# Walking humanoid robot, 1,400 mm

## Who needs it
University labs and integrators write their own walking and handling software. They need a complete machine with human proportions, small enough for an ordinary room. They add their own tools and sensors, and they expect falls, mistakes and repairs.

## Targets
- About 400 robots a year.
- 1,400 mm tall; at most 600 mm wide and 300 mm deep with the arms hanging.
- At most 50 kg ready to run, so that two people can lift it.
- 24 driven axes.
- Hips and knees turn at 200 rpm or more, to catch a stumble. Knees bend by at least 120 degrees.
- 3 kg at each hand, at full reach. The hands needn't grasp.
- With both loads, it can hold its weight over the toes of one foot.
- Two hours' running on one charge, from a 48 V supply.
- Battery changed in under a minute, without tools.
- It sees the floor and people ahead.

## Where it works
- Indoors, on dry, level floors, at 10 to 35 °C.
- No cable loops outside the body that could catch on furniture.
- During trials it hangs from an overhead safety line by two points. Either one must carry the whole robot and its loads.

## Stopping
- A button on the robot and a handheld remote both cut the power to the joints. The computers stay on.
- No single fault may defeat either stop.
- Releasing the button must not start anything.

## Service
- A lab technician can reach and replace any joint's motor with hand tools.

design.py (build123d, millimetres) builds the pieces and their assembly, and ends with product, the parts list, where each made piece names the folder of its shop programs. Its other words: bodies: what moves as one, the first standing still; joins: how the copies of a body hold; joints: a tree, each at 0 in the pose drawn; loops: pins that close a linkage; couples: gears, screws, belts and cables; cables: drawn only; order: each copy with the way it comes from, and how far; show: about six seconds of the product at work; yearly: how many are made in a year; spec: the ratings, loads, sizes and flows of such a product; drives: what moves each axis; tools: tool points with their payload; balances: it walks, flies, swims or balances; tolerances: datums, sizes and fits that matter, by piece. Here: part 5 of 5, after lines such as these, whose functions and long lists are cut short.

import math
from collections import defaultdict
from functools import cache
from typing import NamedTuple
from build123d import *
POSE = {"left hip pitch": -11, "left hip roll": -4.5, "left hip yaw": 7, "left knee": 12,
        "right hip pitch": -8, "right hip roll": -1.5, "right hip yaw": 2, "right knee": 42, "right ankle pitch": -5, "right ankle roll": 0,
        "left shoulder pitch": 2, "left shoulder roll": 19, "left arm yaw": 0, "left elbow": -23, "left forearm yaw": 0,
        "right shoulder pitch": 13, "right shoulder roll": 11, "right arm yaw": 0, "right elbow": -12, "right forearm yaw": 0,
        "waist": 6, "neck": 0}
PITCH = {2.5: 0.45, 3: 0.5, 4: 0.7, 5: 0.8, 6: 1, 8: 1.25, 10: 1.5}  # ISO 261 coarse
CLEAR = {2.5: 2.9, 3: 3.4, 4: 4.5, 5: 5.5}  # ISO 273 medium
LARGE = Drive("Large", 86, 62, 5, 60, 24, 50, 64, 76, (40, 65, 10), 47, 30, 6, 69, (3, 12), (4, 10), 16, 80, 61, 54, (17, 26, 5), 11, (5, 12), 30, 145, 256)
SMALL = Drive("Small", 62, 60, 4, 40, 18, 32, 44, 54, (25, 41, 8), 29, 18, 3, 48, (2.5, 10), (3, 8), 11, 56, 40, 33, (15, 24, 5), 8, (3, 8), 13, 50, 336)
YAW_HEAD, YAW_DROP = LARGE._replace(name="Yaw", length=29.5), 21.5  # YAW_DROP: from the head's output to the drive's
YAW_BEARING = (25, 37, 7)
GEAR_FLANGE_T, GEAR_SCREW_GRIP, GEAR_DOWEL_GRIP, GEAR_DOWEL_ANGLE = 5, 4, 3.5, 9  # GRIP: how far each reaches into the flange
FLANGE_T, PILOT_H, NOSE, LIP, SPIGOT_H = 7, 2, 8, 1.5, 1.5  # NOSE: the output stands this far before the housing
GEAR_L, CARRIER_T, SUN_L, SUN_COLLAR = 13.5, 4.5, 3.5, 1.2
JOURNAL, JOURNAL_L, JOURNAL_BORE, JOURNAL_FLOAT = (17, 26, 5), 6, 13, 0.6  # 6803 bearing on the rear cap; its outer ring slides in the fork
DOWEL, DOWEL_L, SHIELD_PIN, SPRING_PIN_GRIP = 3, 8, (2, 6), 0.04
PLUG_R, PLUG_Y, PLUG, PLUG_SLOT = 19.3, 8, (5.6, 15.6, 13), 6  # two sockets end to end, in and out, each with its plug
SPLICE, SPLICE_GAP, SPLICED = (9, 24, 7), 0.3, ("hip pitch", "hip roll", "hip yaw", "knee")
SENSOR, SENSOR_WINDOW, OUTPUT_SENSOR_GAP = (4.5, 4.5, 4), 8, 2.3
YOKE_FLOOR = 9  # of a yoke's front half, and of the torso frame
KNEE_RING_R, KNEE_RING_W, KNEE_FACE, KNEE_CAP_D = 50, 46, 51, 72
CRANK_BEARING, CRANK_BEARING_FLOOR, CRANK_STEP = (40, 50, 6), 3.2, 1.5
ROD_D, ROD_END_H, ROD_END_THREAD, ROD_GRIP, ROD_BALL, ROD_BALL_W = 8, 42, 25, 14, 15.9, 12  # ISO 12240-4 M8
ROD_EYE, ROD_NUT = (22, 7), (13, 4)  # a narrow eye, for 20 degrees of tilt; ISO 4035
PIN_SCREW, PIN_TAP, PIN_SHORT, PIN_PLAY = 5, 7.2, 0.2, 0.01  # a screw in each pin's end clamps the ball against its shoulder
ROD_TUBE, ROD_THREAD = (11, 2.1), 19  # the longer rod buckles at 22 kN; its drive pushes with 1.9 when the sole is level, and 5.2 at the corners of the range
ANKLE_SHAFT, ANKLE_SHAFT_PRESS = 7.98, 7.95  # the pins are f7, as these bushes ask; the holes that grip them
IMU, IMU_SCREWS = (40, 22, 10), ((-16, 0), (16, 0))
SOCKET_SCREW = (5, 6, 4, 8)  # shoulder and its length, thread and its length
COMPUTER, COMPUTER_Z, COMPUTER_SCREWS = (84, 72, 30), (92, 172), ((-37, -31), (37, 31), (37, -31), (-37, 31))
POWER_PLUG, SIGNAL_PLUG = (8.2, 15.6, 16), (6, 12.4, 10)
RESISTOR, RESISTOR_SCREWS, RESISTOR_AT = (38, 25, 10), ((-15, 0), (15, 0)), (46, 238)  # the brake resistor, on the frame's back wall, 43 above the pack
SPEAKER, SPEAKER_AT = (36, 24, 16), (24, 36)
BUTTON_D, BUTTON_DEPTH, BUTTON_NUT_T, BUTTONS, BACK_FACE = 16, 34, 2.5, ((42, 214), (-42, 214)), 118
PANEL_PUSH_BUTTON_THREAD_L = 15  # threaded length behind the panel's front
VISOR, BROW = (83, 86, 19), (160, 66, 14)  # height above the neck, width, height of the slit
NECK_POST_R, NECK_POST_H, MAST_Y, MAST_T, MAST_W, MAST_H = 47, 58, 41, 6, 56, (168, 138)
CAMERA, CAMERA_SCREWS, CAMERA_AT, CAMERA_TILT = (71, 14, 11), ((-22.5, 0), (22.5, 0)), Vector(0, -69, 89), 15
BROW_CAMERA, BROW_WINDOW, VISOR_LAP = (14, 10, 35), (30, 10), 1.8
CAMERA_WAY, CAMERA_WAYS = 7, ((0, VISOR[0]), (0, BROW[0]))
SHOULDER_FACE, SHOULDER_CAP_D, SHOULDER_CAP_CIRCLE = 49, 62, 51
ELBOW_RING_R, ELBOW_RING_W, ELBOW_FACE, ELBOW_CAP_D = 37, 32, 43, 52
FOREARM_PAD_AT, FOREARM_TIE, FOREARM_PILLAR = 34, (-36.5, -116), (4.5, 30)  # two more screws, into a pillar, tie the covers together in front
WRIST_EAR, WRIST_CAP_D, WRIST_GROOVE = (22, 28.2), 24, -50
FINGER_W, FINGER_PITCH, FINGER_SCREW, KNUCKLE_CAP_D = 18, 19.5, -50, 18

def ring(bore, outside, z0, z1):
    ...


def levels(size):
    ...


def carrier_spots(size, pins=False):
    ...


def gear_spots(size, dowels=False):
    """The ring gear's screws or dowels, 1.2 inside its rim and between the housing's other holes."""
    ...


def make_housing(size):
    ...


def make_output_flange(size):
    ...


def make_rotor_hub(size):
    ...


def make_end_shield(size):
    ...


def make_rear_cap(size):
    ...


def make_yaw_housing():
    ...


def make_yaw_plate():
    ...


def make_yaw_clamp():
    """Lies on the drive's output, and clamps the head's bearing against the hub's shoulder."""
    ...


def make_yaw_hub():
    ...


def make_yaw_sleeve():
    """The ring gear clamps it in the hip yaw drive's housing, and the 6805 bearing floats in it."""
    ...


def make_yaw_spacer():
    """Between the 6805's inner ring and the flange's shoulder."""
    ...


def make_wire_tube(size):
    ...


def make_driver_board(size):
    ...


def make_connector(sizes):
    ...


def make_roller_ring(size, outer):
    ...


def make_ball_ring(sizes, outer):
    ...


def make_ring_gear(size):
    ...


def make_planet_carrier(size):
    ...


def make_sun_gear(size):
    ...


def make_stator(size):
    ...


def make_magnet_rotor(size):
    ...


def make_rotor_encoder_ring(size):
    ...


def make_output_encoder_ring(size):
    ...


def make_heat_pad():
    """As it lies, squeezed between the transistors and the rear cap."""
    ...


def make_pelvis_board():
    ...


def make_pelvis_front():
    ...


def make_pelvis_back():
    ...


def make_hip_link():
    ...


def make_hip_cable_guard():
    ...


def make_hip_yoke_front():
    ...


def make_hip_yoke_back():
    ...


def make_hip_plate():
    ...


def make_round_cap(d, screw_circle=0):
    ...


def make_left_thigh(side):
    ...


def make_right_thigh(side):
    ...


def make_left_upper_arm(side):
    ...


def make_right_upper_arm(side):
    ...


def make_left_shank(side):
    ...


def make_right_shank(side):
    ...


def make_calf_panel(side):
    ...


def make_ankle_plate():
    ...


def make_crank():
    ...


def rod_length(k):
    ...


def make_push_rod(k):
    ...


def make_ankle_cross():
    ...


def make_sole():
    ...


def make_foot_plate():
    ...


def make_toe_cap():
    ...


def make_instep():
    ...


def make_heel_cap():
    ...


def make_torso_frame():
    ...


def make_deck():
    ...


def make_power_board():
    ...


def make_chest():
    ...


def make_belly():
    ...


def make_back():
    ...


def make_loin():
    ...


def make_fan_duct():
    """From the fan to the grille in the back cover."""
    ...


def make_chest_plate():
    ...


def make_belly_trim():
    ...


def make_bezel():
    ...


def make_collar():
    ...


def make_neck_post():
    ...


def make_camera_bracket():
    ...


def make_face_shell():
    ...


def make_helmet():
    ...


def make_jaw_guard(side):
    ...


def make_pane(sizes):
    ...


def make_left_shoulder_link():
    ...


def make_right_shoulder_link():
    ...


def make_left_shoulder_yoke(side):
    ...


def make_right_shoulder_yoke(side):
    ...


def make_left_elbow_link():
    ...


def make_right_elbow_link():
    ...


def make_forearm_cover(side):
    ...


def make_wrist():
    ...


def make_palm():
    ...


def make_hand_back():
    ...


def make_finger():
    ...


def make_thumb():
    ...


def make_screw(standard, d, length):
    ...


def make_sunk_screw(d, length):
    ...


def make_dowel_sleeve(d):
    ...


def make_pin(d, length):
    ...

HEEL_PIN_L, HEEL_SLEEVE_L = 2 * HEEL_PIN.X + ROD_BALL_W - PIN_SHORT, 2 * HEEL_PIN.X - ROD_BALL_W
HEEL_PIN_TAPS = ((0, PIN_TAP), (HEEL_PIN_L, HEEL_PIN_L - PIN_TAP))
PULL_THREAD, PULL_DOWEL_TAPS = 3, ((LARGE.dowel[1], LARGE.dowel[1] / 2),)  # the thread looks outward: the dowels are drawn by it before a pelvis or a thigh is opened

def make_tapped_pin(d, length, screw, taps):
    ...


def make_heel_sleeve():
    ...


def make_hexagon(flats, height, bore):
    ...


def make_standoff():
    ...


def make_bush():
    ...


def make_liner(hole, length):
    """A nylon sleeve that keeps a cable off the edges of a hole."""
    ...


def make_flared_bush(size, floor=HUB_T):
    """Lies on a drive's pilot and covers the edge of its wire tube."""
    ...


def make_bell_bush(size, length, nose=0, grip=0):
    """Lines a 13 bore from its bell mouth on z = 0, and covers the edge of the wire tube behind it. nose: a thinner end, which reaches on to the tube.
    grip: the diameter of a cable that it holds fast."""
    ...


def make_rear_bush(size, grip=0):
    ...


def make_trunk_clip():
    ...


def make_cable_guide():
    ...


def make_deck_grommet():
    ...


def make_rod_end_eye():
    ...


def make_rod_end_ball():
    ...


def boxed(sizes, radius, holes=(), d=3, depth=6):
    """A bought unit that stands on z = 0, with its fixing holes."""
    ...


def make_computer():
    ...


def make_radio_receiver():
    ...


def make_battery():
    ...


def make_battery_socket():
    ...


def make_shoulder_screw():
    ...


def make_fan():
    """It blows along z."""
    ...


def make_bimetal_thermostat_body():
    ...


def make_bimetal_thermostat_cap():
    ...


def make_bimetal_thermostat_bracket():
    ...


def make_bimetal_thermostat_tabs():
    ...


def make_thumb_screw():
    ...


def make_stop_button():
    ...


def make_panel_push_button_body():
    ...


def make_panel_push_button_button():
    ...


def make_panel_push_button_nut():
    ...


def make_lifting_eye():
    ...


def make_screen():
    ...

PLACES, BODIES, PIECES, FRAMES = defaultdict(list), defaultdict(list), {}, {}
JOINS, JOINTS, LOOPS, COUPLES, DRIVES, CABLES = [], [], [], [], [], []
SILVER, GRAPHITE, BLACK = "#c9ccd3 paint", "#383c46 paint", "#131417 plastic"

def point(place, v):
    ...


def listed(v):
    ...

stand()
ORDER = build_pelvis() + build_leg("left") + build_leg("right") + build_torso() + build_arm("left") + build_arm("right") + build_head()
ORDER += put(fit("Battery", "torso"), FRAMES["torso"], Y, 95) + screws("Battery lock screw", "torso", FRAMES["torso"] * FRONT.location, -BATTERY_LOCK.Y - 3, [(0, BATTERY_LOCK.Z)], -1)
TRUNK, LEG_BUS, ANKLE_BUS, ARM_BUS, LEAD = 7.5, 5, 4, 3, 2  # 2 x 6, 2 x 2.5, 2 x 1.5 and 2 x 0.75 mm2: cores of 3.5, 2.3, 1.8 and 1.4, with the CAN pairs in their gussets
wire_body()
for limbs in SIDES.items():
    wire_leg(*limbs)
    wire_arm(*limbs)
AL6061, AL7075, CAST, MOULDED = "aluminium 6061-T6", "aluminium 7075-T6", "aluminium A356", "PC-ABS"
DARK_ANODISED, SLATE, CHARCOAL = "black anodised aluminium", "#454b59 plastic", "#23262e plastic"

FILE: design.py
ROLLER = {LARGE: "crossed roller bearing 40 x 65 x 10, sealed, 10.6 kN", SMALL: "crossed roller bearing 25 x 41 x 8, sealed, 3.83 kN"}
GEAR_SET = {size: f"planetary reducer set {size.gear}, two stages, 25 to 1, flanged ring gear, hollow knurled sun, carrier with three drive pins, {peak} N m peak" for size, peak in ((LARGE, 160), (SMALL, 55))}
MOTOR = {LARGE: "frameless torque motor 80 x 13, 48 V, 1.3 N m, 6.3 N m peak, 6400 rpm, with thermistor and solder pins", SMALL: "frameless torque motor 56 x 13, 48 V, 0.57 N m, 2.2 N m peak, 8400 rpm, with thermistor and solder pins"}
PUSH_BUTTON = "panel push button 16 mm, latching, flush, 3 A"
THERMOSTAT = "bimetal disc thermostat, 80 C, opens when hot, 10 A"
CRANK_BALLS = "thin ball bearing 6708, 40 x 50 x 6, sealed, 2.2 kN"
ROD_END = "male rod end M8, bore 8, narrow eye for 20 degrees of tilt, 10 kN"


def made(name, material, finish, **more):
    PIECES[name] = {"folder": name.lower().replace(" ", "_"), "material": material, "finish": finish, **more}


def bought(name, *facts):
    PIECES[name] = dict(zip(("bought", "material", "finish", "grams", "threads"), facts))


def thread(d, start, end, at=(0, 0), male=False):
    return {"male": male, "d": d, "pitch": PITCH.get(d, 1), "from": [*at, start], "to": [*at, end]}


def carrier_threads(size):
    return [thread(size.screw - 1, levels(size).gear, levels(size).gear - CARRIER_T, listed(spot)) for spot in carrier_spots(size)]


def gear_threads(size):
    return [thread(size.gear_screw[0], levels(size).gear, levels(size).gear - GEAR_FLANGE_T, listed(spot)) for spot in gear_spots(size)]


def copies(name, piece):
    return [place * piece for place in PLACES[name]]


made("Large housing", AL6061, DARK_ANODISED)
made("Large output flange", AL7075, "aluminium")
made("Large rotor hub", AL7075, "aluminium")
made("Large end shield", AL6061, "aluminium")
made("Large rear cap", AL6061, DARK_ANODISED)
made("Large wire tube", "stainless steel 304", "stainless steel")
made("Large driver board", "FR4", "green")
bought("Large crossed roller outer ring", ROLLER[LARGE], "bearing steel", "ground steel", 93)
bought("Large crossed roller inner ring", ROLLER[LARGE], "bearing steel", "ground steel", 67)
bought("Large ring gear", GEAR_SET[LARGE], "case-hardened steel", "steel", 93, gear_threads(LARGE))
bought("Large planet carrier", GEAR_SET[LARGE], "case-hardened steel", "steel", 156, carrier_threads(LARGE))
bought("Large sun gear", GEAR_SET[LARGE], "case-hardened steel", "steel", 7)
bought("Large stator", MOTOR[LARGE], "laminated silicon steel and copper", "copper", 240)
bought("Large magnet rotor", MOTOR[LARGE], "steel ring with neodymium magnets", "nickel", 55)
bought("Large rotor encoder ring", "encoder magnet ring 47 x 53 x 1, axial, 14 pole pairs like its motor", "bonded neodymium", BLACK, 2.8)
bought("Large output encoder ring", "encoder magnet ring 11 x 16 x 1.5, diametral", "neodymium", "nickel", 1.2)
made("Small housing", AL6061, DARK_ANODISED)
made("Small output flange", AL7075, "aluminium")
made("Small rotor hub", AL7075, "aluminium")
made("Small end shield", AL6061, "aluminium")
made("Small rear cap", AL6061, DARK_ANODISED)
made("Small wire tube", "stainless steel 304", "stainless steel")
made("Small driver board", "FR4", "green")
bought("Small crossed roller outer ring", ROLLER[SMALL], "bearing steel", "ground steel", 29)
bought("Small crossed roller inner ring", ROLLER[SMALL], "bearing steel", "ground steel", 21)
bought("Small ring gear", GEAR_SET[SMALL], "case-hardened steel", "steel", 60, gear_threads(SMALL))
bought("Small planet carrier", GEAR_SET[SMALL], "case-hardened steel", "steel", 59, carrier_threads(SMALL))
bought("Small sun gear", GEAR_SET[SMALL], "case-hardened steel", "steel", 3)
bought("Small stator", MOTOR[SMALL], "laminated silicon steel and copper", "copper", 138)
bought("Small magnet rotor", MOTOR[SMALL], "steel ring with neodymium magnets", "nickel", 34)
bought("Small rotor encoder ring", "encoder magnet ring 26 x 32 x 1, axial, 7 pole pairs like its motor", "bonded neodymium", BLACK, 1.6)
bought("Small output encoder ring", "encoder magnet ring 8 x 13 x 1.5, diametral", "neodymium", "nickel", 0.9)
made("Yaw housing", AL6061, DARK_ANODISED)
made("Yaw plate", AL7075, "aluminium")
made("Yaw hub", AL7075, "aluminium")
made("Yaw clamp", "alloy steel 42CrMo4", "blackened steel")
made("Yaw sleeve", "alloy steel 42CrMo4", "blackened steel")
made("Yaw spacer", "stainless steel 304", "stainless steel")
made("Pelvis front", CAST, GRAPHITE)
made("Pelvis back", CAST, GRAPHITE)
made("Pelvis board", "FR4", "green")
made("Hip link", CAST, GRAPHITE)
made("Hip cable guard", "PA12", BLACK)
made("Hip yoke front", CAST, SILVER)
made("Hip yoke back", CAST, SILVER)
made("Hip plate", MOULDED, SILVER)
made("Left thigh outer", CAST, SILVER)
made("Left thigh inner", CAST, SILVER)
made("Right thigh outer", CAST, SILVER)
made("Right thigh inner", CAST, SILVER)
made("Left shank outer", CAST, SILVER)
made("Left shank inner", CAST, SILVER)
made("Right shank outer", CAST, SILVER)
made("Right shank inner", CAST, SILVER)
made("Left upper arm outer", CAST, SILVER)
made("Left upper arm inner", CAST, SILVER)
made("Right upper arm outer", CAST, SILVER)
made("Right upper arm inner", CAST, SILVER)
made("Large cap", MOULDED, SLATE)
made("Small cap", MOULDED, SLATE)
made("Shoulder cap", MOULDED, SLATE)
made("Calf panel left", MOULDED, SILVER)
made("Calf panel right", MOULDED, SILVER)
made("Ankle plate", AL7075, "aluminium")
made("Crank", "alloy steel 42CrMo4", "blackened steel")
made("Ankle cross", "alloy steel 42CrMo4", "blackened steel")
made("Foot plate", CAST, GRAPHITE)
made("Sole", "rubber NR", "black rubber")
made("Toe cap", MOULDED, SILVER)
made("Instep", MOULDED, CHARCOAL)
made("Heel cap", MOULDED, SILVER)
made("Torso frame", CAST, GRAPHITE)
made("Deck", "aluminium 5052-H32", DARK_ANODISED)
made("Power board", "FR4", "green")
made("Chest", MOULDED, SILVER)
made("Belly", MOULDED, CHARCOAL)
made("Back", MOULDED, SILVER)
made("Loin", MOULDED, CHARCOAL)
made("Fan duct", "PA12", BLACK)
made("Chest plate", MOULDED, "#e8322a plastic")
made("Belly trim", MOULDED, "#7d8494 plastic")
made("Bezel", MOULDED, SLATE)
made("Collar", MOULDED, BLACK)
made("Neck post", CAST, "#131417 paint")
made("Camera bracket", "PA12", BLACK)
made("Face shell", MOULDED, SILVER)
made("Helmet", MOULDED, SILVER)
made("Jaw guard left", MOULDED, SLATE)
made("Jaw guard right", MOULDED, SLATE)
made("Visor", "PC", "#07080c plastic")
made("Brow pane", "PC", "#07080c plastic")
made("Left shoulder link", CAST, GRAPHITE)
made("Right shoulder link", CAST, GRAPHITE)
made("Left shoulder yoke front", CAST, SILVER)
made("Left shoulder yoke back", CAST, SILVER)
made("Right shoulder yoke front", CAST, SILVER)
made("Right shoulder yoke back", CAST, SILVER)
made("Left elbow link", CAST, GRAPHITE)
made("Right elbow link", CAST, GRAPHITE)
made("Forearm cover left", MOULDED, SILVER)
made("Forearm cover right", MOULDED, SILVER)
made("Wrist", CAST, SILVER)
made("Wrist cap", MOULDED, SILVER)
made("Knuckle cap", MOULDED, SILVER)
made("Palm", CAST, GRAPHITE)
made("Hand back", MOULDED, SILVER)
made("Finger", CAST, GRAPHITE)
made("Thumb", CAST, GRAPHITE)
made("Upper push rod", "alloy steel 42CrMo4", "blackened steel", threads=[thread(ROD_D, z, z + ROD_THREAD) for z in (0, rod_length(0) - ROD_THREAD)])
made("Lower push rod", "alloy steel 42CrMo4", "blackened steel", threads=[thread(ROD_D, z, z + ROD_THREAD) for z in (0, rod_length(1) - ROD_THREAD)])
bought("Bearing 6803 outer ring", "BEARING 6803")
bought("Bearing 6803 inner ring", "BEARING 6803")
bought("Bearing 6802 outer ring", "BEARING 6802")
bought("Bearing 6802 inner ring", "BEARING 6802")
bought("Bearing 6805 outer ring", "BEARING 6805")
bought("Bearing 6805 inner ring", "BEARING 6805")
bought("Bearing 6708 outer ring", CRANK_BALLS, "bearing steel", "ground steel", 13)
bought("Bearing 6708 inner ring", CRANK_BALLS, "bearing steel", "ground steel", 10)
bought("Cap screw M2.5x10", "ISO4762 M2.5x10")
bought("Cap screw M3x12", "ISO4762 M3x12")
bought("Cap screw M3x16", "ISO4762 M3x16")
bought("Cap screw M3x20", "ISO4762 M3x20")
bought("Cap screw M4x10", "ISO4762 M4x10")
bought("Cap screw M4x12", "ISO4762 M4x12")
bought("Cap screw M4x16", "ISO4762 M4x16")
bought("Cap screw M4x20", "ISO4762 M4x20")
bought("Cap screw M4x25", "ISO4762 M4x25")
bought("Cap screw M5x10", "ISO4762 M5x10")
bought("Cap screw M5x12", "ISO4762 M5x12")
bought("Cap screw M5x16", "ISO4762 M5x16")
bought("Cap screw M5x20", "ISO4762 M5x20")
bought("Button screw M2.5x10", "ISO7380 M2.5x10")
bought("Button screw M3x6", "ISO7380 M3x6")
bought("Button screw M3x8", "ISO7380 M3x8")
bought("Button screw M3x10", "ISO7380 M3x10")
bought("Button screw M5x6", "ISO7380 M5x6")
bought("Tapping screw 2.9x13", "TAPPING 2.9x13")
bought("Sunk screw M3x8", "ISO10642 M3x8")
bought("Sunk screw M4x10", "ISO10642 M4x10")
bought("Spring pin 2x6", "slotted spring pin 2 x 6, steel, ISO 8752", "spring steel", "blackened steel", 0.1)
bought("Dowel 3x8", "hardened dowel pin 3 m6 x 8, steel, ISO 8734", "hardened steel", "ground steel", 0.4)
bought("Dowel 4x10", "hardened dowel pin 4 m6 x 10, steel, ISO 8734", "hardened steel", "ground steel", 1)
bought("Dowel 5x12", "hardened pull dowel pin 5 m6 x 12, tapped M3 for an extractor, steel, DIN 7979 D", "hardened steel", "ground steel", 1.6, [thread(PULL_THREAD, *ends) for ends in PULL_DOWEL_TAPS])
bought("Dowel sleeve M3", "ground dowel sleeve 5 x 3.3 x 6", "hardened steel", "ground steel", 0.5)
bought("Dowel sleeve M4", "ground dowel sleeve 6 x 4.3 x 6", "hardened steel", "ground steel", 0.6)
bought("Dowel sleeve M5", "ground dowel sleeve 7 x 5.3 x 6", "hardened steel", "ground steel", 0.8)
bought("Ankle roll pin", "hardened ground shaft 8 f7 x 40", "hardened steel", "ground steel", 16)
bought("Ankle pitch pin", "hardened ground shaft 8 f7 x 70", "hardened steel", "ground steel", 28)
bought("Heel sleeve", "hardened ground sleeve 8 x 12 x 24", "hardened steel", "ground steel", 12)
bought("Heel pin", "hardened ground shaft 8 g6 x 47.8, tapped M5 at both ends", "hardened steel", "ground steel", 17, [thread(PIN_SCREW, *ends) for ends in HEEL_PIN_TAPS])
bought("Long cable bush 13", "bell-mouthed insulating cable bush 13 x 28.5, bore 6.6", "nylon", BLACK, 3)
bought("Large flared bush", "flared insulating cable bush 24 x 3", "nylon", BLACK, 0.7)
bought("Small flared bush", "flared insulating cable bush 18 x 3", "nylon", BLACK, 0.5)
bought("Large tall bush", "flared insulating cable bush 24 x 7", "nylon", BLACK, 2)
bought("Small tall bush", "flared insulating cable bush 18 x 7", "nylon", BLACK, 1.2)
bought("Deck grommet", "oval rubber grommet for a 14 x 26 hole, 2 mm panel", "rubber", "black rubber", 0.7)
bought("Lock nut M8", "ISO4035 M8")
bought("Board standoff", "STANDOFF M3x8")
bought("Ankle bush", "flanged composite bush 8 x 10 x 7.5, flange 15", "steel, bronze and PTFE", "bronze", 2.2)
bought("Cable bush 13", "bell-mouthed insulating cable bush 13 x 11, bore 6.6", "nylon", BLACK, 0.8)
bought("Wide cable bush 13", "bell-mouthed insulating cable bush 13 x 11, bore 9.6", "nylon", BLACK, 0.6)
bought("Trunk grip bush", "split strain relief bush 13 x 11, for a 7.5 cable", "nylon", BLACK, 0.8)
bought("Trunk clip", "P-clip for a 7.5 cable, 10 wide, M3", "nylon", BLACK, 0.7)

bought("Cable guide", "self-adhesive cable guide, bore 6, base 12 x 10", "nylon", BLACK, 0.4)
bought("Cable bush 7", "insulating cable bush 7 x 6, wall 0.8", "nylon", BLACK, 0.1)
bought("Rod end eye", ROD_END, "zinc steel", "zinc steel", 22, [thread(ROD_D, -ROD_END_H, ROD_END_THREAD - ROD_END_H, male=True)])
bought("Rod end ball", ROD_END, "bearing steel", "chrome", 10)
bought("Drive connector", "keyed connector pair 2+2, XT30 format, 15 A, 30 A peak", "nylon and brass", "yellow plastic", 3)
bought("Leg splice", "insulated feed-through splice 2+2 for 2.5 mm2, with solder taps and cable clamps, 35 A, 60 A peak", "nylon and copper", BLACK, 5)
bought("End connector", "keyed socket 2+2 with a 120 ohm CAN terminating plug", "nylon and brass", "yellow plastic", 2)
bought("Blank connector", "keyed socket 2+2 with its blanking plug", "nylon and brass", "yellow plastic", 2)
bought("Rotor sensor", "magnetic angle sensor MA600 on a surface-mount riser, 4 high, 20 to 80 mT", "chip and circuit board", BLACK, 0.15)
bought("Heat pad", "thermal gap pad 6 x 34 x 3, 6 W/m K, insulating", "silicone", "grey rubber", 1.8)
bought("Belly pillar", "hexagon standoff M3 x 50, tapped at both ends", "aluminium", "aluminium", 3, [thread(3, 0, 10), thread(3, 50, 40)])
bought("Forearm pillar", "round standoff 4.5 x 30, tapped M3 at both ends", "aluminium", "aluminium", 0.8, [thread(3, 0, 10), thread(3, 30, 20)])
bought("Inertial unit", "inertial measuring unit, 6 axes, CAN, 9 to 60 V", "aluminium case", "red paint", 16)
bought("Power connector", "keyed connector pair 2+4, latched crimp contacts, hood with cable clamp, 60 A, 110 A peak", "nylon and brass", "yellow plastic", 7)
bought("Signal connector", "keyed connector pair XH, 4 poles, 3 A each", "nylon and brass", "white plastic", 1)
bought("Lifting eye", "eye bolt M10 x 17, DIN 580, 230 kg, 170 kg at a slant", "zinc steel", "zinc steel", 110, [thread(10, 0, -17, male=True)])
bought("Motion computer", "x86 computer module, 4 cores, 4 terminated CAN FD ports, USB, 3 analogue inputs, 2 digital inputs, 2 outputs with watchdog, with heat sink and fan, 12 V 25 W", "aluminium and circuit board", DARK_ANODISED, 230, [thread(3, 0, 6, spot) for spot in COMPUTER_SCREWS])
bought("Vision computer", "graphics computer module on its carrier, with heat sink and fan, 12 V 25 W", "aluminium and circuit board", DARK_ANODISED, 210, [thread(3, 0, 6, spot) for spot in COMPUTER_SCREWS])
bought("Speaker", "boxed loudspeaker 36 x 24, 4 ohm, 3 W", "ABS and ferrite", BLACK, 18)
bought("Radio receiver", "remote control receiver, 2.4 GHz, with stub aerial, USB, 5 V 0.3 W", "ABS and circuit board", BLACK, 6)
bought("Battery", "lithium-ion battery pack 13S2P, 46.8 V 10 Ah, 50 A, 90 A peak, with protection board, fuse and thermistor", "cells in a PC-ABS V0 case", CHARCOAL, 3000)
bought("Battery socket", "floating blade socket for a battery pack, 2 poles and signal, 60 A, 100 A peak", "PBT and copper", BLACK, 28)
bought("Socket screw", "shoulder screw 5 x 6, M4, 12.9", "alloy steel", "blackened steel", 3.4, [thread(SOCKET_SCREW[2], -1.5, -SOCKET_SCREW[3], male=True)])
bought("Fan", "axial fan 50 x 50 x 15, 12 V 2 W, 21 m3/h", "PBT", BLACK, 31)
bought("Thermostat body", THERMOSTAT, "phenolic", "black plastic", 2.4)
bought("Thermostat cap", THERMOSTAT, "aluminium", "aluminium", 0.8)
bought("Thermostat bracket", THERMOSTAT, "zinc steel", "zinc steel", 1.5)
bought("Thermostat tabs", THERMOSTAT, "tinned brass", "tin", 1.4)
bought("Brake resistor", "flat brake resistor 25 x 38, 4.7 ohm, 200 W on a heat sink, 700 W for 1 s", "ceramic on copper", BLACK, 30)
bought("Battery lock screw", "knurled thumb screw M5 x 12, low, head 20 x 4", "stainless steel", "stainless steel", 12, [thread(5, 0, -12, male=True)])
bought("Stop button", "emergency stop button 16 mm, 30 mm head, twist release, 2 NC", "plastic", "red plastic", 18, [thread(BUTTON_D, 0, -12, male=True)])
bought("Stop button nut", "thin panel nut M16x1, hexagon 19, 2.5 thick, brass", "brass", "nickel", 3, [thread(BUTTON_D, 0, BUTTON_NUT_T)])
bought("Power button body", PUSH_BUTTON, "stainless steel 304", "stainless steel", 13.7, [thread(BUTTON_D, 0, -PANEL_PUSH_BUTTON_THREAD_L, male=True)])
bought("Power button", PUSH_BUTTON, "stainless steel 304", "stainless steel", 2.3)
bought("Power button nut", PUSH_BUTTON, "nickel brass", "nickel", 2.4, [thread(BUTTON_D, -2, -5)])
bought("Screen", "round touch display 1.8 inch, USB, 5 V 1 W", "glass and circuit board", "#2a2452 plastic", 24)
bought("Depth camera", "stereo depth camera module 71 x 14 x 11, base 50, 87 x 58 degrees, USB, 5 V 3.5 W", "aluminium and glass", BLACK, 22, [thread(3, 0, 6, spot) for spot in CAMERA_SCREWS])
bought("Brow camera", "wide-angle camera module, USB, 5 V 1 W", "plastic and glass", BLACK, 8)

if __name__ == "__main__":
    assembly = Compound(children=[
        *copies("Large housing", make_housing(LARGE)),  # Large housing
        *copies("Large output flange", make_output_flange(LARGE)),  # Large output flange
        *copies("Large rotor hub", make_rotor_hub(LARGE)),  # Large rotor hub
        *copies("Large end shield", make_end_shield(LARGE)),  # Large end shield
        *copies("Large rear cap", make_rear_cap(LARGE)),  # Large rear cap
        *copies("Large wire tube", make_wire_tube(LARGE)),  # Large wire tube
        *copies("Large driver board", make_driver_board(LARGE)),  # Large driver board
        *copies("Large crossed roller outer ring", make_roller_ring(LARGE, True)),  # Large crossed roller outer ring
        *copies("Large crossed roller inner ring", make_roller_ring(LARGE, False)),  # Large crossed roller inner ring
        *copies("Large ring gear", make_ring_gear(LARGE)),  # Large ring gear
        *copies("Large planet carrier", make_planet_carrier(LARGE)),  # Large planet carrier
        *copies("Large sun gear", make_sun_gear(LARGE)),  # Large sun gear
        *copies("Large stator", make_stator(LARGE)),  # Large stator
        *copies("Large magnet rotor", make_magnet_rotor(LARGE)),  # Large magnet rotor
        *copies("Large rotor encoder ring", make_rotor_encoder_ring(LARGE)),  # Large rotor encoder ring
        *copies("Large output encoder ring", make_output_encoder_ring(LARGE)),  # Large output encoder ring
        *copies("Small housing", make_housing(SMALL)),  # Small housing
        *copies("Small output flange", make_output_flange(SMALL)),  # Small output flange
        *copies("Small rotor hub", make_rotor_hub(SMALL)),  # Small rotor hub
        *copies("Small end shield", make_end_shield(SMALL)),  # Small end shield
        *copies("Small rear cap", make_rear_cap(SMALL)),  # Small rear cap
        *copies("Small wire tube", make_wire_tube(SMALL)),  # Small wire tube
        *copies("Small driver board", make_driver_board(SMALL)),  # Small driver board
        *copies("Small crossed roller outer ring", make_roller_ring(SMALL, True)),  # Small crossed roller outer ring
        *copies("Small crossed roller inner ring", make_roller_ring(SMALL, False)),  # Small crossed roller inner ring
        *copies("Small ring gear", make_ring_gear(SMALL)),  # Small ring gear
        *copies("Small planet carrier", make_planet_carrier(SMALL)),  # Small planet carrier
        *copies("Small sun gear", make_sun_gear(SMALL)),  # Small sun gear
        *copies("Small stator", make_stator(SMALL)),  # Small stator
        *copies("Small magnet rotor", make_magnet_rotor(SMALL)),  # Small magnet rotor
        *copies("Small rotor encoder ring", make_rotor_encoder_ring(SMALL)),  # Small rotor encoder ring
        *copies("Small output encoder ring", make_output_encoder_ring(SMALL)),  # Small output encoder ring
        *copies("Yaw housing", make_yaw_housing()),  # Yaw housing
        *copies("Yaw plate", make_yaw_plate()),  # Yaw plate
        *copies("Yaw hub", make_yaw_hub()),  # Yaw hub
        *copies("Yaw clamp", make_yaw_clamp()),  # Yaw clamp
        *copies("Yaw sleeve", make_yaw_sleeve()),  # Yaw sleeve
        *copies("Yaw spacer", make_yaw_spacer()),  # Yaw spacer
        *copies("Pelvis front", make_pelvis_front()),  # Pelvis front
        *copies("Pelvis back", make_pelvis_back()),  # Pelvis back
        *copies("Pelvis board", make_pelvis_board()),  # Pelvis board
        *copies("Hip link", make_hip_link()),  # Hip link
        *copies("Hip cable guard", make_hip_cable_guard()),  # Hip cable guard
        *copies("Hip yoke front", make_hip_yoke_front()),  # Hip yoke front
        *copies("Hip yoke back", make_hip_yoke_back()),  # Hip yoke back
        *copies("Hip plate", make_hip_plate()),  # Hip plate
        *copies("Left thigh outer", make_left_thigh(1)),  # Left thigh outer
        *copies("Left thigh inner", make_left_thigh(-1)),  # Left thigh inner
        *copies("Right thigh outer", make_right_thigh(1)),  # Right thigh outer
        *copies("Right thigh inner", make_right_thigh(-1)),  # Right thigh inner
        *copies("Left shank outer", make_left_shank(1)),  # Left shank outer
        *copies("Left shank inner", make_left_shank(-1)),  # Left shank inner
        *copies("Right shank outer", make_right_shank(1)),  # Right shank outer
        *copies("Right shank inner", make_right_shank(-1)),  # Right shank inner
        *copies("Left upper arm outer", make_left_upper_arm(1)),  # Left upper arm outer
        *copies("Left upper arm inner", make_left_upper_arm(-1)),  # Left upper arm inner
        *copies("Right upper arm outer", make_right_upper_arm(1)),  # Right upper arm outer
        *copies("Right upper arm inner", make_right_upper_arm(-1)),  # Right upper arm inner
        *copies("Large cap", make_round_cap(KNEE_CAP_D)),  # Large cap
        *copies("Small cap", make_round_cap(ELBOW_CAP_D)),  # Small cap
        *copies("Shoulder cap", make_round_cap(SHOULDER_CAP_D, SHOULDER_CAP_CIRCLE)),  # Shoulder cap
        *copies("Calf panel left", make_calf_panel(1)),  # Calf panel left
        *copies("Calf panel right", make_calf_panel(-1)),  # Calf panel right
        *copies("Ankle plate", make_ankle_plate()),  # Ankle plate
        *copies("Crank", make_crank()),  # Crank
        *copies("Ankle cross", make_ankle_cross()),  # Ankle cross
        *copies("Foot plate", make_foot_plate()),  # Foot plate
        *copies("Sole", make_sole()),  # Sole
        *copies("Toe cap", make_toe_cap()),  # Toe cap
        *copies("Instep", make_instep()),  # Instep
        *copies("Heel cap", make_heel_cap()),  # Heel cap
        *copies("Torso frame", make_torso_frame()),  # Torso frame
        *copies("Deck", make_deck()),  # Deck
        *copies("Power board", make_power_board()),  # Power board
        *copies("Chest", make_chest()),  # Chest
        *copies("Belly", make_belly()),  # Belly
        *copies("Back", make_back()),  # Back
        *copies("Loin", make_loin()),  # Loin
        *copies("Fan duct", make_fan_duct()),  # Fan duct
        *copies("Chest plate", make_chest_plate()),  # Chest plate
        *copies("Belly trim", make_belly_trim()),  # Belly trim
        *copies("Bezel", make_bezel()),  # Bezel
        *copies("Collar", make_collar()),  # Collar
        *copies("Neck post", make_neck_post()),  # Neck post
        *copies("Camera bracket", make_camera_bracket()),  # Camera bracket
        *copies("Face shell", make_face_shell()),  # Face shell
        *copies("Helmet", make_helmet()),  # Helmet
        *copies("Jaw guard left", make_jaw_guard(1)),  # Jaw guard left
        *copies("Jaw guard right", make_jaw_guard(-1)),  # Jaw guard right
        *copies("Visor", make_pane(VISOR)),  # Visor
        *copies("Brow pane", make_pane(BROW)),  # Brow pane
        *copies("Left shoulder link", make_left_shoulder_link()),  # Left shoulder link
        *copies("Right shoulder link", make_right_shoulder_link()),  # Right shoulder link
        *copies("Left shoulder yoke front", make_left_shoulder_yoke(1)),  # Left shoulder yoke front
        *copies("Left shoulder yoke back", make_left_shoulder_yoke(-1)),  # Left shoulder yoke back
        *copies("Right shoulder yoke front", make_right_shoulder_yoke(1)),  # Right shoulder yoke front
        *copies("Right shoulder yoke back", make_right_shoulder_yoke(-1)),  # Right shoulder yoke back
        *copies("Left elbow link", make_left_elbow_link()),  # Left elbow link
        *copies("Right elbow link", make_right_elbow_link()),  # Right elbow link
        *copies("Forearm cover left", make_forearm_cover(1)),  # Forearm cover left
        *copies("Forearm cover right", make_forearm_cover(-1)),  # Forearm cover right
        *copies("Wrist", make_wrist()),  # Wrist
        *copies("Wrist cap", make_round_cap(WRIST_CAP_D)),  # Wrist cap
        *copies("Knuckle cap", make_round_cap(KNUCKLE_CAP_D)),  # Knuckle cap
        *copies("Palm", make_palm()),  # Palm
        *copies("Hand back", make_hand_back()),  # Hand back
        *copies("Finger", make_finger()),  # Finger
        *copies("Thumb", make_thumb()),  # Thumb
        *copies("Upper push rod", make_push_rod(0)),  # Upper push rod
        *copies("Lower push rod", make_push_rod(1)),  # Lower push rod
        *copies("Bearing 6803 outer ring", make_ball_ring(JOURNAL, True)),  # Bearing 6803 outer ring
        *copies("Bearing 6803 inner ring", make_ball_ring(JOURNAL, False)),  # Bearing 6803 inner ring
        *copies("Bearing 6802 outer ring", make_ball_ring(SMALL.ball, True)),  # Bearing 6802 outer ring
        *copies("Bearing 6802 inner ring", make_ball_ring(SMALL.ball, False)),  # Bearing 6802 inner ring
        *copies("Bearing 6805 outer ring", make_ball_ring(YAW_BEARING, True)),  # Bearing 6805 outer ring
        *copies("Bearing 6805 inner ring", make_ball_ring(YAW_BEARING, False)),  # Bearing 6805 inner ring
        *copies("Bearing 6708 outer ring", make_ball_ring(CRANK_BEARING, True)),  # Bearing 6708 outer ring
        *copies("Bearing 6708 inner ring", make_ball_ring(CRANK_BEARING, False)),  # Bearing 6708 inner ring
        *copies("Cap screw M2.5x10", make_screw("ISO4762", *SMALL.gear_screw)),  # Cap screw M2.5x10
        *copies("Cap screw M3x12", make_screw("ISO4762", *LARGE.gear_screw)),  # Cap screw M3x12
        *copies("Cap screw M3x16", make_screw("ISO4762", 3, 16)),  # Cap screw M3x16
        *copies("Cap screw M3x20", make_screw("ISO4762", 3, 20)),  # Cap screw M3x20
        *copies("Cap screw M4x10", make_screw("ISO4762", 4, 10)),  # Cap screw M4x10
        *copies("Cap screw M4x12", make_screw("ISO4762", 4, 12)),  # Cap screw M4x12
        *copies("Cap screw M4x16", make_screw("ISO4762", 4, 16)),  # Cap screw M4x16
        *copies("Cap screw M4x20", make_screw("ISO4762", 4, 20)),  # Cap screw M4x20
        *copies("Cap screw M4x25", make_screw("ISO4762", 4, 25)),  # Cap screw M4x25
        *copies("Cap screw M5x10", make_screw("ISO4762", 5, 10)),  # Cap screw M5x10
        *copies("Cap screw M5x12", make_screw("ISO4762", 5, 12)),  # Cap screw M5x12
        *copies("Cap screw M5x16", make_screw("ISO4762", 5, 16)),  # Cap screw M5x16
        *copies("Cap screw M5x20", make_screw("ISO4762", 5, 20)),  # Cap screw M5x20
        *copies("Button screw M2.5x10", make_screw("ISO7380", 2.5, 10)),  # Button screw M2.5x10
        *copies("Button screw M3x6", make_screw("ISO7380", 3, 6)),  # Button screw M3x6
        *copies("Button screw M3x8", make_screw("ISO7380", 3, 8)),  # Button screw M3x8
        *copies("Button screw M3x10", make_screw("ISO7380", 3, 10)),  # Button screw M3x10
        *copies("Button screw M5x6", make_screw("ISO7380", PIN_SCREW, 6)),  # Button screw M5x6
        *copies("Tapping screw 2.9x13", make_screw("TAPPING", 2.9, 13)),  # Tapping screw 2.9x13
        *copies("Sunk screw M3x8", make_sunk_screw(3, 8)),  # Sunk screw M3x8
        *copies("Sunk screw M4x10", make_sunk_screw(4, 10)),  # Sunk screw M4x10
        *copies("Spring pin 2x6", make_pin(SHIELD_PIN[0] + SPRING_PIN_GRIP, SHIELD_PIN[1])),  # Spring pin 2x6
        *copies("Dowel 3x8", make_pin(DOWEL, DOWEL_L)),  # Dowel 3x8
        *copies("Dowel 4x10", make_pin(*LARGE.gear_dowel)),  # Dowel 4x10
        *copies("Dowel 5x12", make_tapped_pin(*LARGE.dowel, PULL_THREAD, PULL_DOWEL_TAPS)),  # Dowel 5x12
        *copies("Dowel sleeve M3", make_dowel_sleeve(3)),  # Dowel sleeve M3
        *copies("Dowel sleeve M4", make_dowel_sleeve(4)),  # Dowel sleeve M4
        *copies("Dowel sleeve M5", make_dowel_sleeve(5)),  # Dowel sleeve M5
        *copies("Ankle roll pin", make_pin(ANKLE_SHAFT, 40)),  # Ankle roll pin
        *copies("Ankle pitch pin", make_pin(ANKLE_SHAFT, 70)),  # Ankle pitch pin
        *copies("Heel sleeve", make_heel_sleeve()),  # Heel sleeve
        *copies("Heel pin", make_tapped_pin(ROD_D - PIN_PLAY, HEEL_PIN_L, PIN_SCREW, HEEL_PIN_TAPS)),  # Heel pin
        *copies("Long cable bush 13", make_bell_bush(SMALL, YOKE_FLOOR + YAW_DROP - PILOT_H)),  # Long cable bush 13
        *copies("Large flared bush", make_flared_bush(LARGE)),  # Large flared bush
        *copies("Small flared bush", make_flared_bush(SMALL)),  # Small flared bush
        *copies("Large tall bush", make_flared_bush(LARGE, YOKE_FLOOR)),  # Large tall bush
        *copies("Small tall bush", make_flared_bush(SMALL, YOKE_FLOOR)),  # Small tall bush
        *copies("Deck grommet", make_deck_grommet()),  # Deck grommet
        *copies("Lock nut M8", make_hexagon(*ROD_NUT, ROD_D)),  # Lock nut M8
        *copies("Board standoff", make_standoff()),  # Board standoff
        *copies("Ankle bush", make_bush()),  # Ankle bush
        *copies("Cable bush 13", make_rear_bush(SMALL)),  # Cable bush 13
        *copies("Wide cable bush 13", make_rear_bush(LARGE)),  # Wide cable bush 13
        *copies("Trunk grip bush", make_rear_bush(LARGE, TRUNK)),  # Trunk grip bush
        *copies("Trunk clip", make_trunk_clip()),  # Trunk clip
        *copies("Cable guide", make_cable_guide()),  # Cable guide
        *copies("Cable bush 7", make_liner(CAMERA_WAY - 0.05, MAST_T)),  # Cable bush 7
        *copies("Rod end eye", make_rod_end_eye()),  # Rod end eye
        *copies("Rod end ball", make_rod_end_ball()),  # Rod end ball
        *copies("Drive connector", make_connector(PLUG)),  # Drive connector
        *copies("Leg splice", boxed(SPLICE, 1)),  # Leg splice
        *copies("End connector", make_connector(PLUG)),  # End connector
        *copies("Blank connector", make_connector(PLUG)),  # Blank connector
        *copies("Rotor sensor", boxed(SENSOR, 0.3)),  # Rotor sensor
        *copies("Heat pad", make_heat_pad()),  # Heat pad
        *copies("Belly pillar", make_hexagon(5.5, 50, 3)),  # Belly pillar
        *copies("Forearm pillar", ring(3, FOREARM_PILLAR[0], 0, FOREARM_PILLAR[1])),  # Forearm pillar
        *copies("Inertial unit", boxed(IMU, 2, IMU_SCREWS, CLEAR[3], IMU[2])),  # Inertial unit
        *copies("Power connector", make_connector(POWER_PLUG)),  # Power connector
        *copies("Signal connector", make_connector(SIGNAL_PLUG)),  # Signal connector
        *copies("Lifting eye", make_lifting_eye()),  # Lifting eye
        *copies("Motion computer", make_computer()),  # Motion computer
        *copies("Vision computer", make_computer()),  # Vision computer
        *copies("Speaker", boxed(SPEAKER, 4)),  # Speaker
        *copies("Radio receiver", make_radio_receiver()),  # Radio receiver
        *copies("Battery", make_battery()),  # Battery
        *copies("Battery socket", make_battery_socket()),  # Battery socket
        *copies("Socket screw", make_shoulder_screw()),  # Socket screw
        *copies("Fan", make_fan()),  # Fan
        *copies("Thermostat body", make_bimetal_thermostat_body()),  # Thermostat body
        *copies("Thermostat cap", make_bimetal_thermostat_cap()),  # Thermostat cap
        *copies("Thermostat bracket", make_bimetal_thermostat_bracket()),  # Thermostat bracket
        *copies("Thermostat tabs", make_bimetal_thermostat_tabs()),  # Thermostat tabs
        *copies("Brake resistor", boxed(RESISTOR, 3, RESISTOR_SCREWS, CLEAR[4], RESISTOR[2])),  # Brake resistor
        *copies("Battery lock screw", make_thumb_screw()),  # Battery lock screw
        *copies("Stop button", make_stop_button()),  # Stop button
        *copies("Stop button nut", make_hexagon(19, BUTTON_NUT_T, BUTTON_D)),  # Stop button nut
        *copies("Power button body", make_panel_push_button_body()),  # Power button body
        *copies("Power button", make_panel_push_button_button()),  # Power button
        *copies("Power button nut", make_panel_push_button_nut()),  # Power button nut
        *copies("Screen", make_screen()),  # Screen
        *copies("Depth camera", boxed(CAMERA, 6, CAMERA_SCREWS)),  # Depth camera
        *copies("Brow camera", boxed(BROW_CAMERA, 3)),  # Brow camera
    ])


RIGHT_STANCE = {"right_hip_pitch": -11, "right_hip_roll": 0, "right_hip_yaw": 2, "right_knee": 17, "right_ankle_pitch": -6.4, "right_ankle_roll": 0}


def stance(seconds, **angles):
    named = {name.replace("_", " "): angle for name, angle in angles.items()}
    return {"move": {joint: round(named.get(joint, drawn) - drawn, 1) for joint, drawn in POSE.items()}, "seconds": seconds}


product = {
    "name": "Humanoid robot, 1,400 mm, 24 axes",
    "yearly": 400,
    "pieces": PIECES,
    "bodies": dict(BODIES),
    # Glue is retaining compound inside the drives, and tape that peels for service under caps, panes and trims; the board standoffs are clinched
    "joins": JOINS,
    "joints": JOINTS,
    "loops": LOOPS,
    "couples": COUPLES,
    # Both motors of an ankle work both of its axes; each axis is listed with one of them and with the torque of the pair
    # Rated torques hold without end. A shoulder with 3 kg at full reach (22 N m), and a hip or knee in single support (52), work above them, for as long as their thermistors allow.
    "drives": DRIVES,
    "tools": [{"on": f"Palm-{k + 1}", "at": listed(point(place, (-25, 0, -60))), "payload_kg": 3} for k, place in enumerate(PLACES["Palm"])],
    "balances": True,
    # Rails
    #   Battery: 13S2P pack, 46.8 V (39 to 54.6), 50 A and 90 A for 2 s, by the 7.5 mm trunk from its socket to the power board, where a capacitor damps the surge of plugging it in.
    #   Drive bus: 48 V, 90 A peak, behind two 30 A fuses side by side and two transistor switches in series, which start softly.
    #     From 56.5 V a chopper puts the brake resistor across it (680 W, by a 3 mm cable), so that braking motors can't raise it further.
    #     Both switches open if the resistor stays on for 0.9 s, or if the thermostat on its pad (two wires to the power board) reaches 80 C.
    #   Branches: 15 A fuses on the power board for each arm, the neck and the resistor; on the pelvis board 35 A for each leg, 15 A for the waist and 1 A for the inertial unit.
    #   Computers: 12 V 5 A from the power board's converter, behind a 3 A fuse; the torso's fan takes 0.17 A of it, by two wires and a 0.5 A fuse. USB: 5 V 1.5 A from each computer.
    #   In each drive: 12 V 0.6 A for the gates and 3.3 V 0.25 A for the controller, from the drive bus.
    # Currents: peak torque takes 88 A in a large motor's phases and 40 A in a small one's. From the bus that is 8 and 4 A at a standstill, 36 A for a whole leg, and 25 and 12 A at full power.
    #   The motion computer shares out 60 A to a leg, 25 A to an arm and 75 A to the trunk, for 2 s at most; plugs, cables and fuses bear that.
    # Motors: each has its own driver board, which also reads its two encoder rings and its thermistor. There are no holding brakes; a board that loses the drive bus shorts its motor, for as long as the charge left on it feeds the gates.
    #   Left leg and waist (CAN 1), right leg (CAN 2): trunk through the waist to the pelvis board; from it 5 mm cables to the waist (large driver), and from a 60 A plug, splice to splice,
    #     to hip pitch and hip roll (large), hip yaw (small) and knee (large); 4 mm cables go on from plug to plug to the two ankle drives (small, 24 A together).
    #   Left arm (CAN 3), right arm (CAN 4): 3 mm cables from the power board, from plug to plug to shoulder pitch, shoulder roll, arm yaw, elbow and forearm yaw (small drivers).
    #   Neck (CAN 4): a 3 mm cable from the power board to its small driver.
    #   Each bus is CAN FD, 1 and 5 Mbit/s, with 120 ohm in the motion computer and in the plug at the limb's end: seven nodes at most answer one command frame 1,000 times a second.
    # Sensors: the inertial unit on CAN 2 by a 2 mm lead from the pelvis board; both cameras by USB through the neck, and the screen, to the vision computer.
    # Each of the stop button's two contacts opens one of the bus switches and clears its latch, so that releasing the button starts nothing.
    #   The motion computer closes each switch by its control cable, on the operator's command and one after the other, tries both by its monitor cable as it does so, and can open either.
    #   The operator's commands come from a handheld remote to the radio receiver, and by its USB cable to the motion computer, which opens both switches on a remote stop.
    # The power button starts only the 12 V rail. Each contact has two wires to the power board.
    # The motion computer masters the four buses, feeds the speakers and has a network link to the vision computer; each computer drives its own fan.
    "cables": CABLES,
    "order": ORDER,
    "tolerances": {"together": [[f"{side} shank inner", f"{side} shank outer"] for side in ("Left", "Right")]},

    "show": [
        stance(0.6, right_hip_pitch=-50, right_hip_roll=0, right_hip_yaw=-4, right_knee=100, right_ankle_pitch=-15, left_shoulder_pitch=-30, left_elbow=-60, right_shoulder_pitch=25, waist=-6),
        stance(0.5, **RIGHT_STANCE),
        stance(0.6, **RIGHT_STANCE, left_hip_pitch=-55, left_hip_roll=0, left_hip_yaw=-4, left_knee=100, left_ankle_pitch=-15, right_shoulder_pitch=-30, right_elbow=-60, left_shoulder_pitch=25),
        stance(0.6, **RIGHT_STANCE, left_hip_pitch=-45, left_hip_roll=28, left_hip_yaw=30, left_knee=70, left_ankle_pitch=15, left_ankle_roll=-8, left_shoulder_roll=60, right_shoulder_roll=50),
        stance(0.4, **RIGHT_STANCE, left_hip_pitch=-35, left_hip_roll=0, left_knee=55, left_ankle_pitch=-22, left_shoulder_roll=40, right_shoulder_roll=55, right_elbow=-35),
        stance(0.3, **RIGHT_STANCE, left_shoulder_roll=25, right_shoulder_roll=60, right_elbow=-60),
        stance(0.8, **RIGHT_STANCE, waist=-30, neck=-25, right_shoulder_roll=85, right_arm_yaw=85, right_elbow=-105, right_forearm_yaw=-70),
        stance(0.4, **RIGHT_STANCE, waist=-30, neck=-10, right_shoulder_roll=85, right_arm_yaw=85, right_elbow=-55, right_forearm_yaw=-70),
        stance(0.7, **RIGHT_STANCE, waist=15, neck=-15, right_shoulder_pitch=-25, right_elbow=-115, left_shoulder_pitch=-20, left_arm_yaw=-15, left_elbow=-115),
        stance(0.5, **RIGHT_STANCE, waist=-25, neck=25, right_shoulder_pitch=-25, right_elbow=-115, left_shoulder_pitch=-88, left_elbow=-5, left_forearm_yaw=-85),
        stance(0.6, right_hip_pitch=-38, right_hip_roll=0, right_knee=72, right_ankle_pitch=-32),
        stance(0.4),
    ],
    "spec": {"size": [None, None, 1400], "grams": 42300, "volts": 48, "run_hours": 2},
}
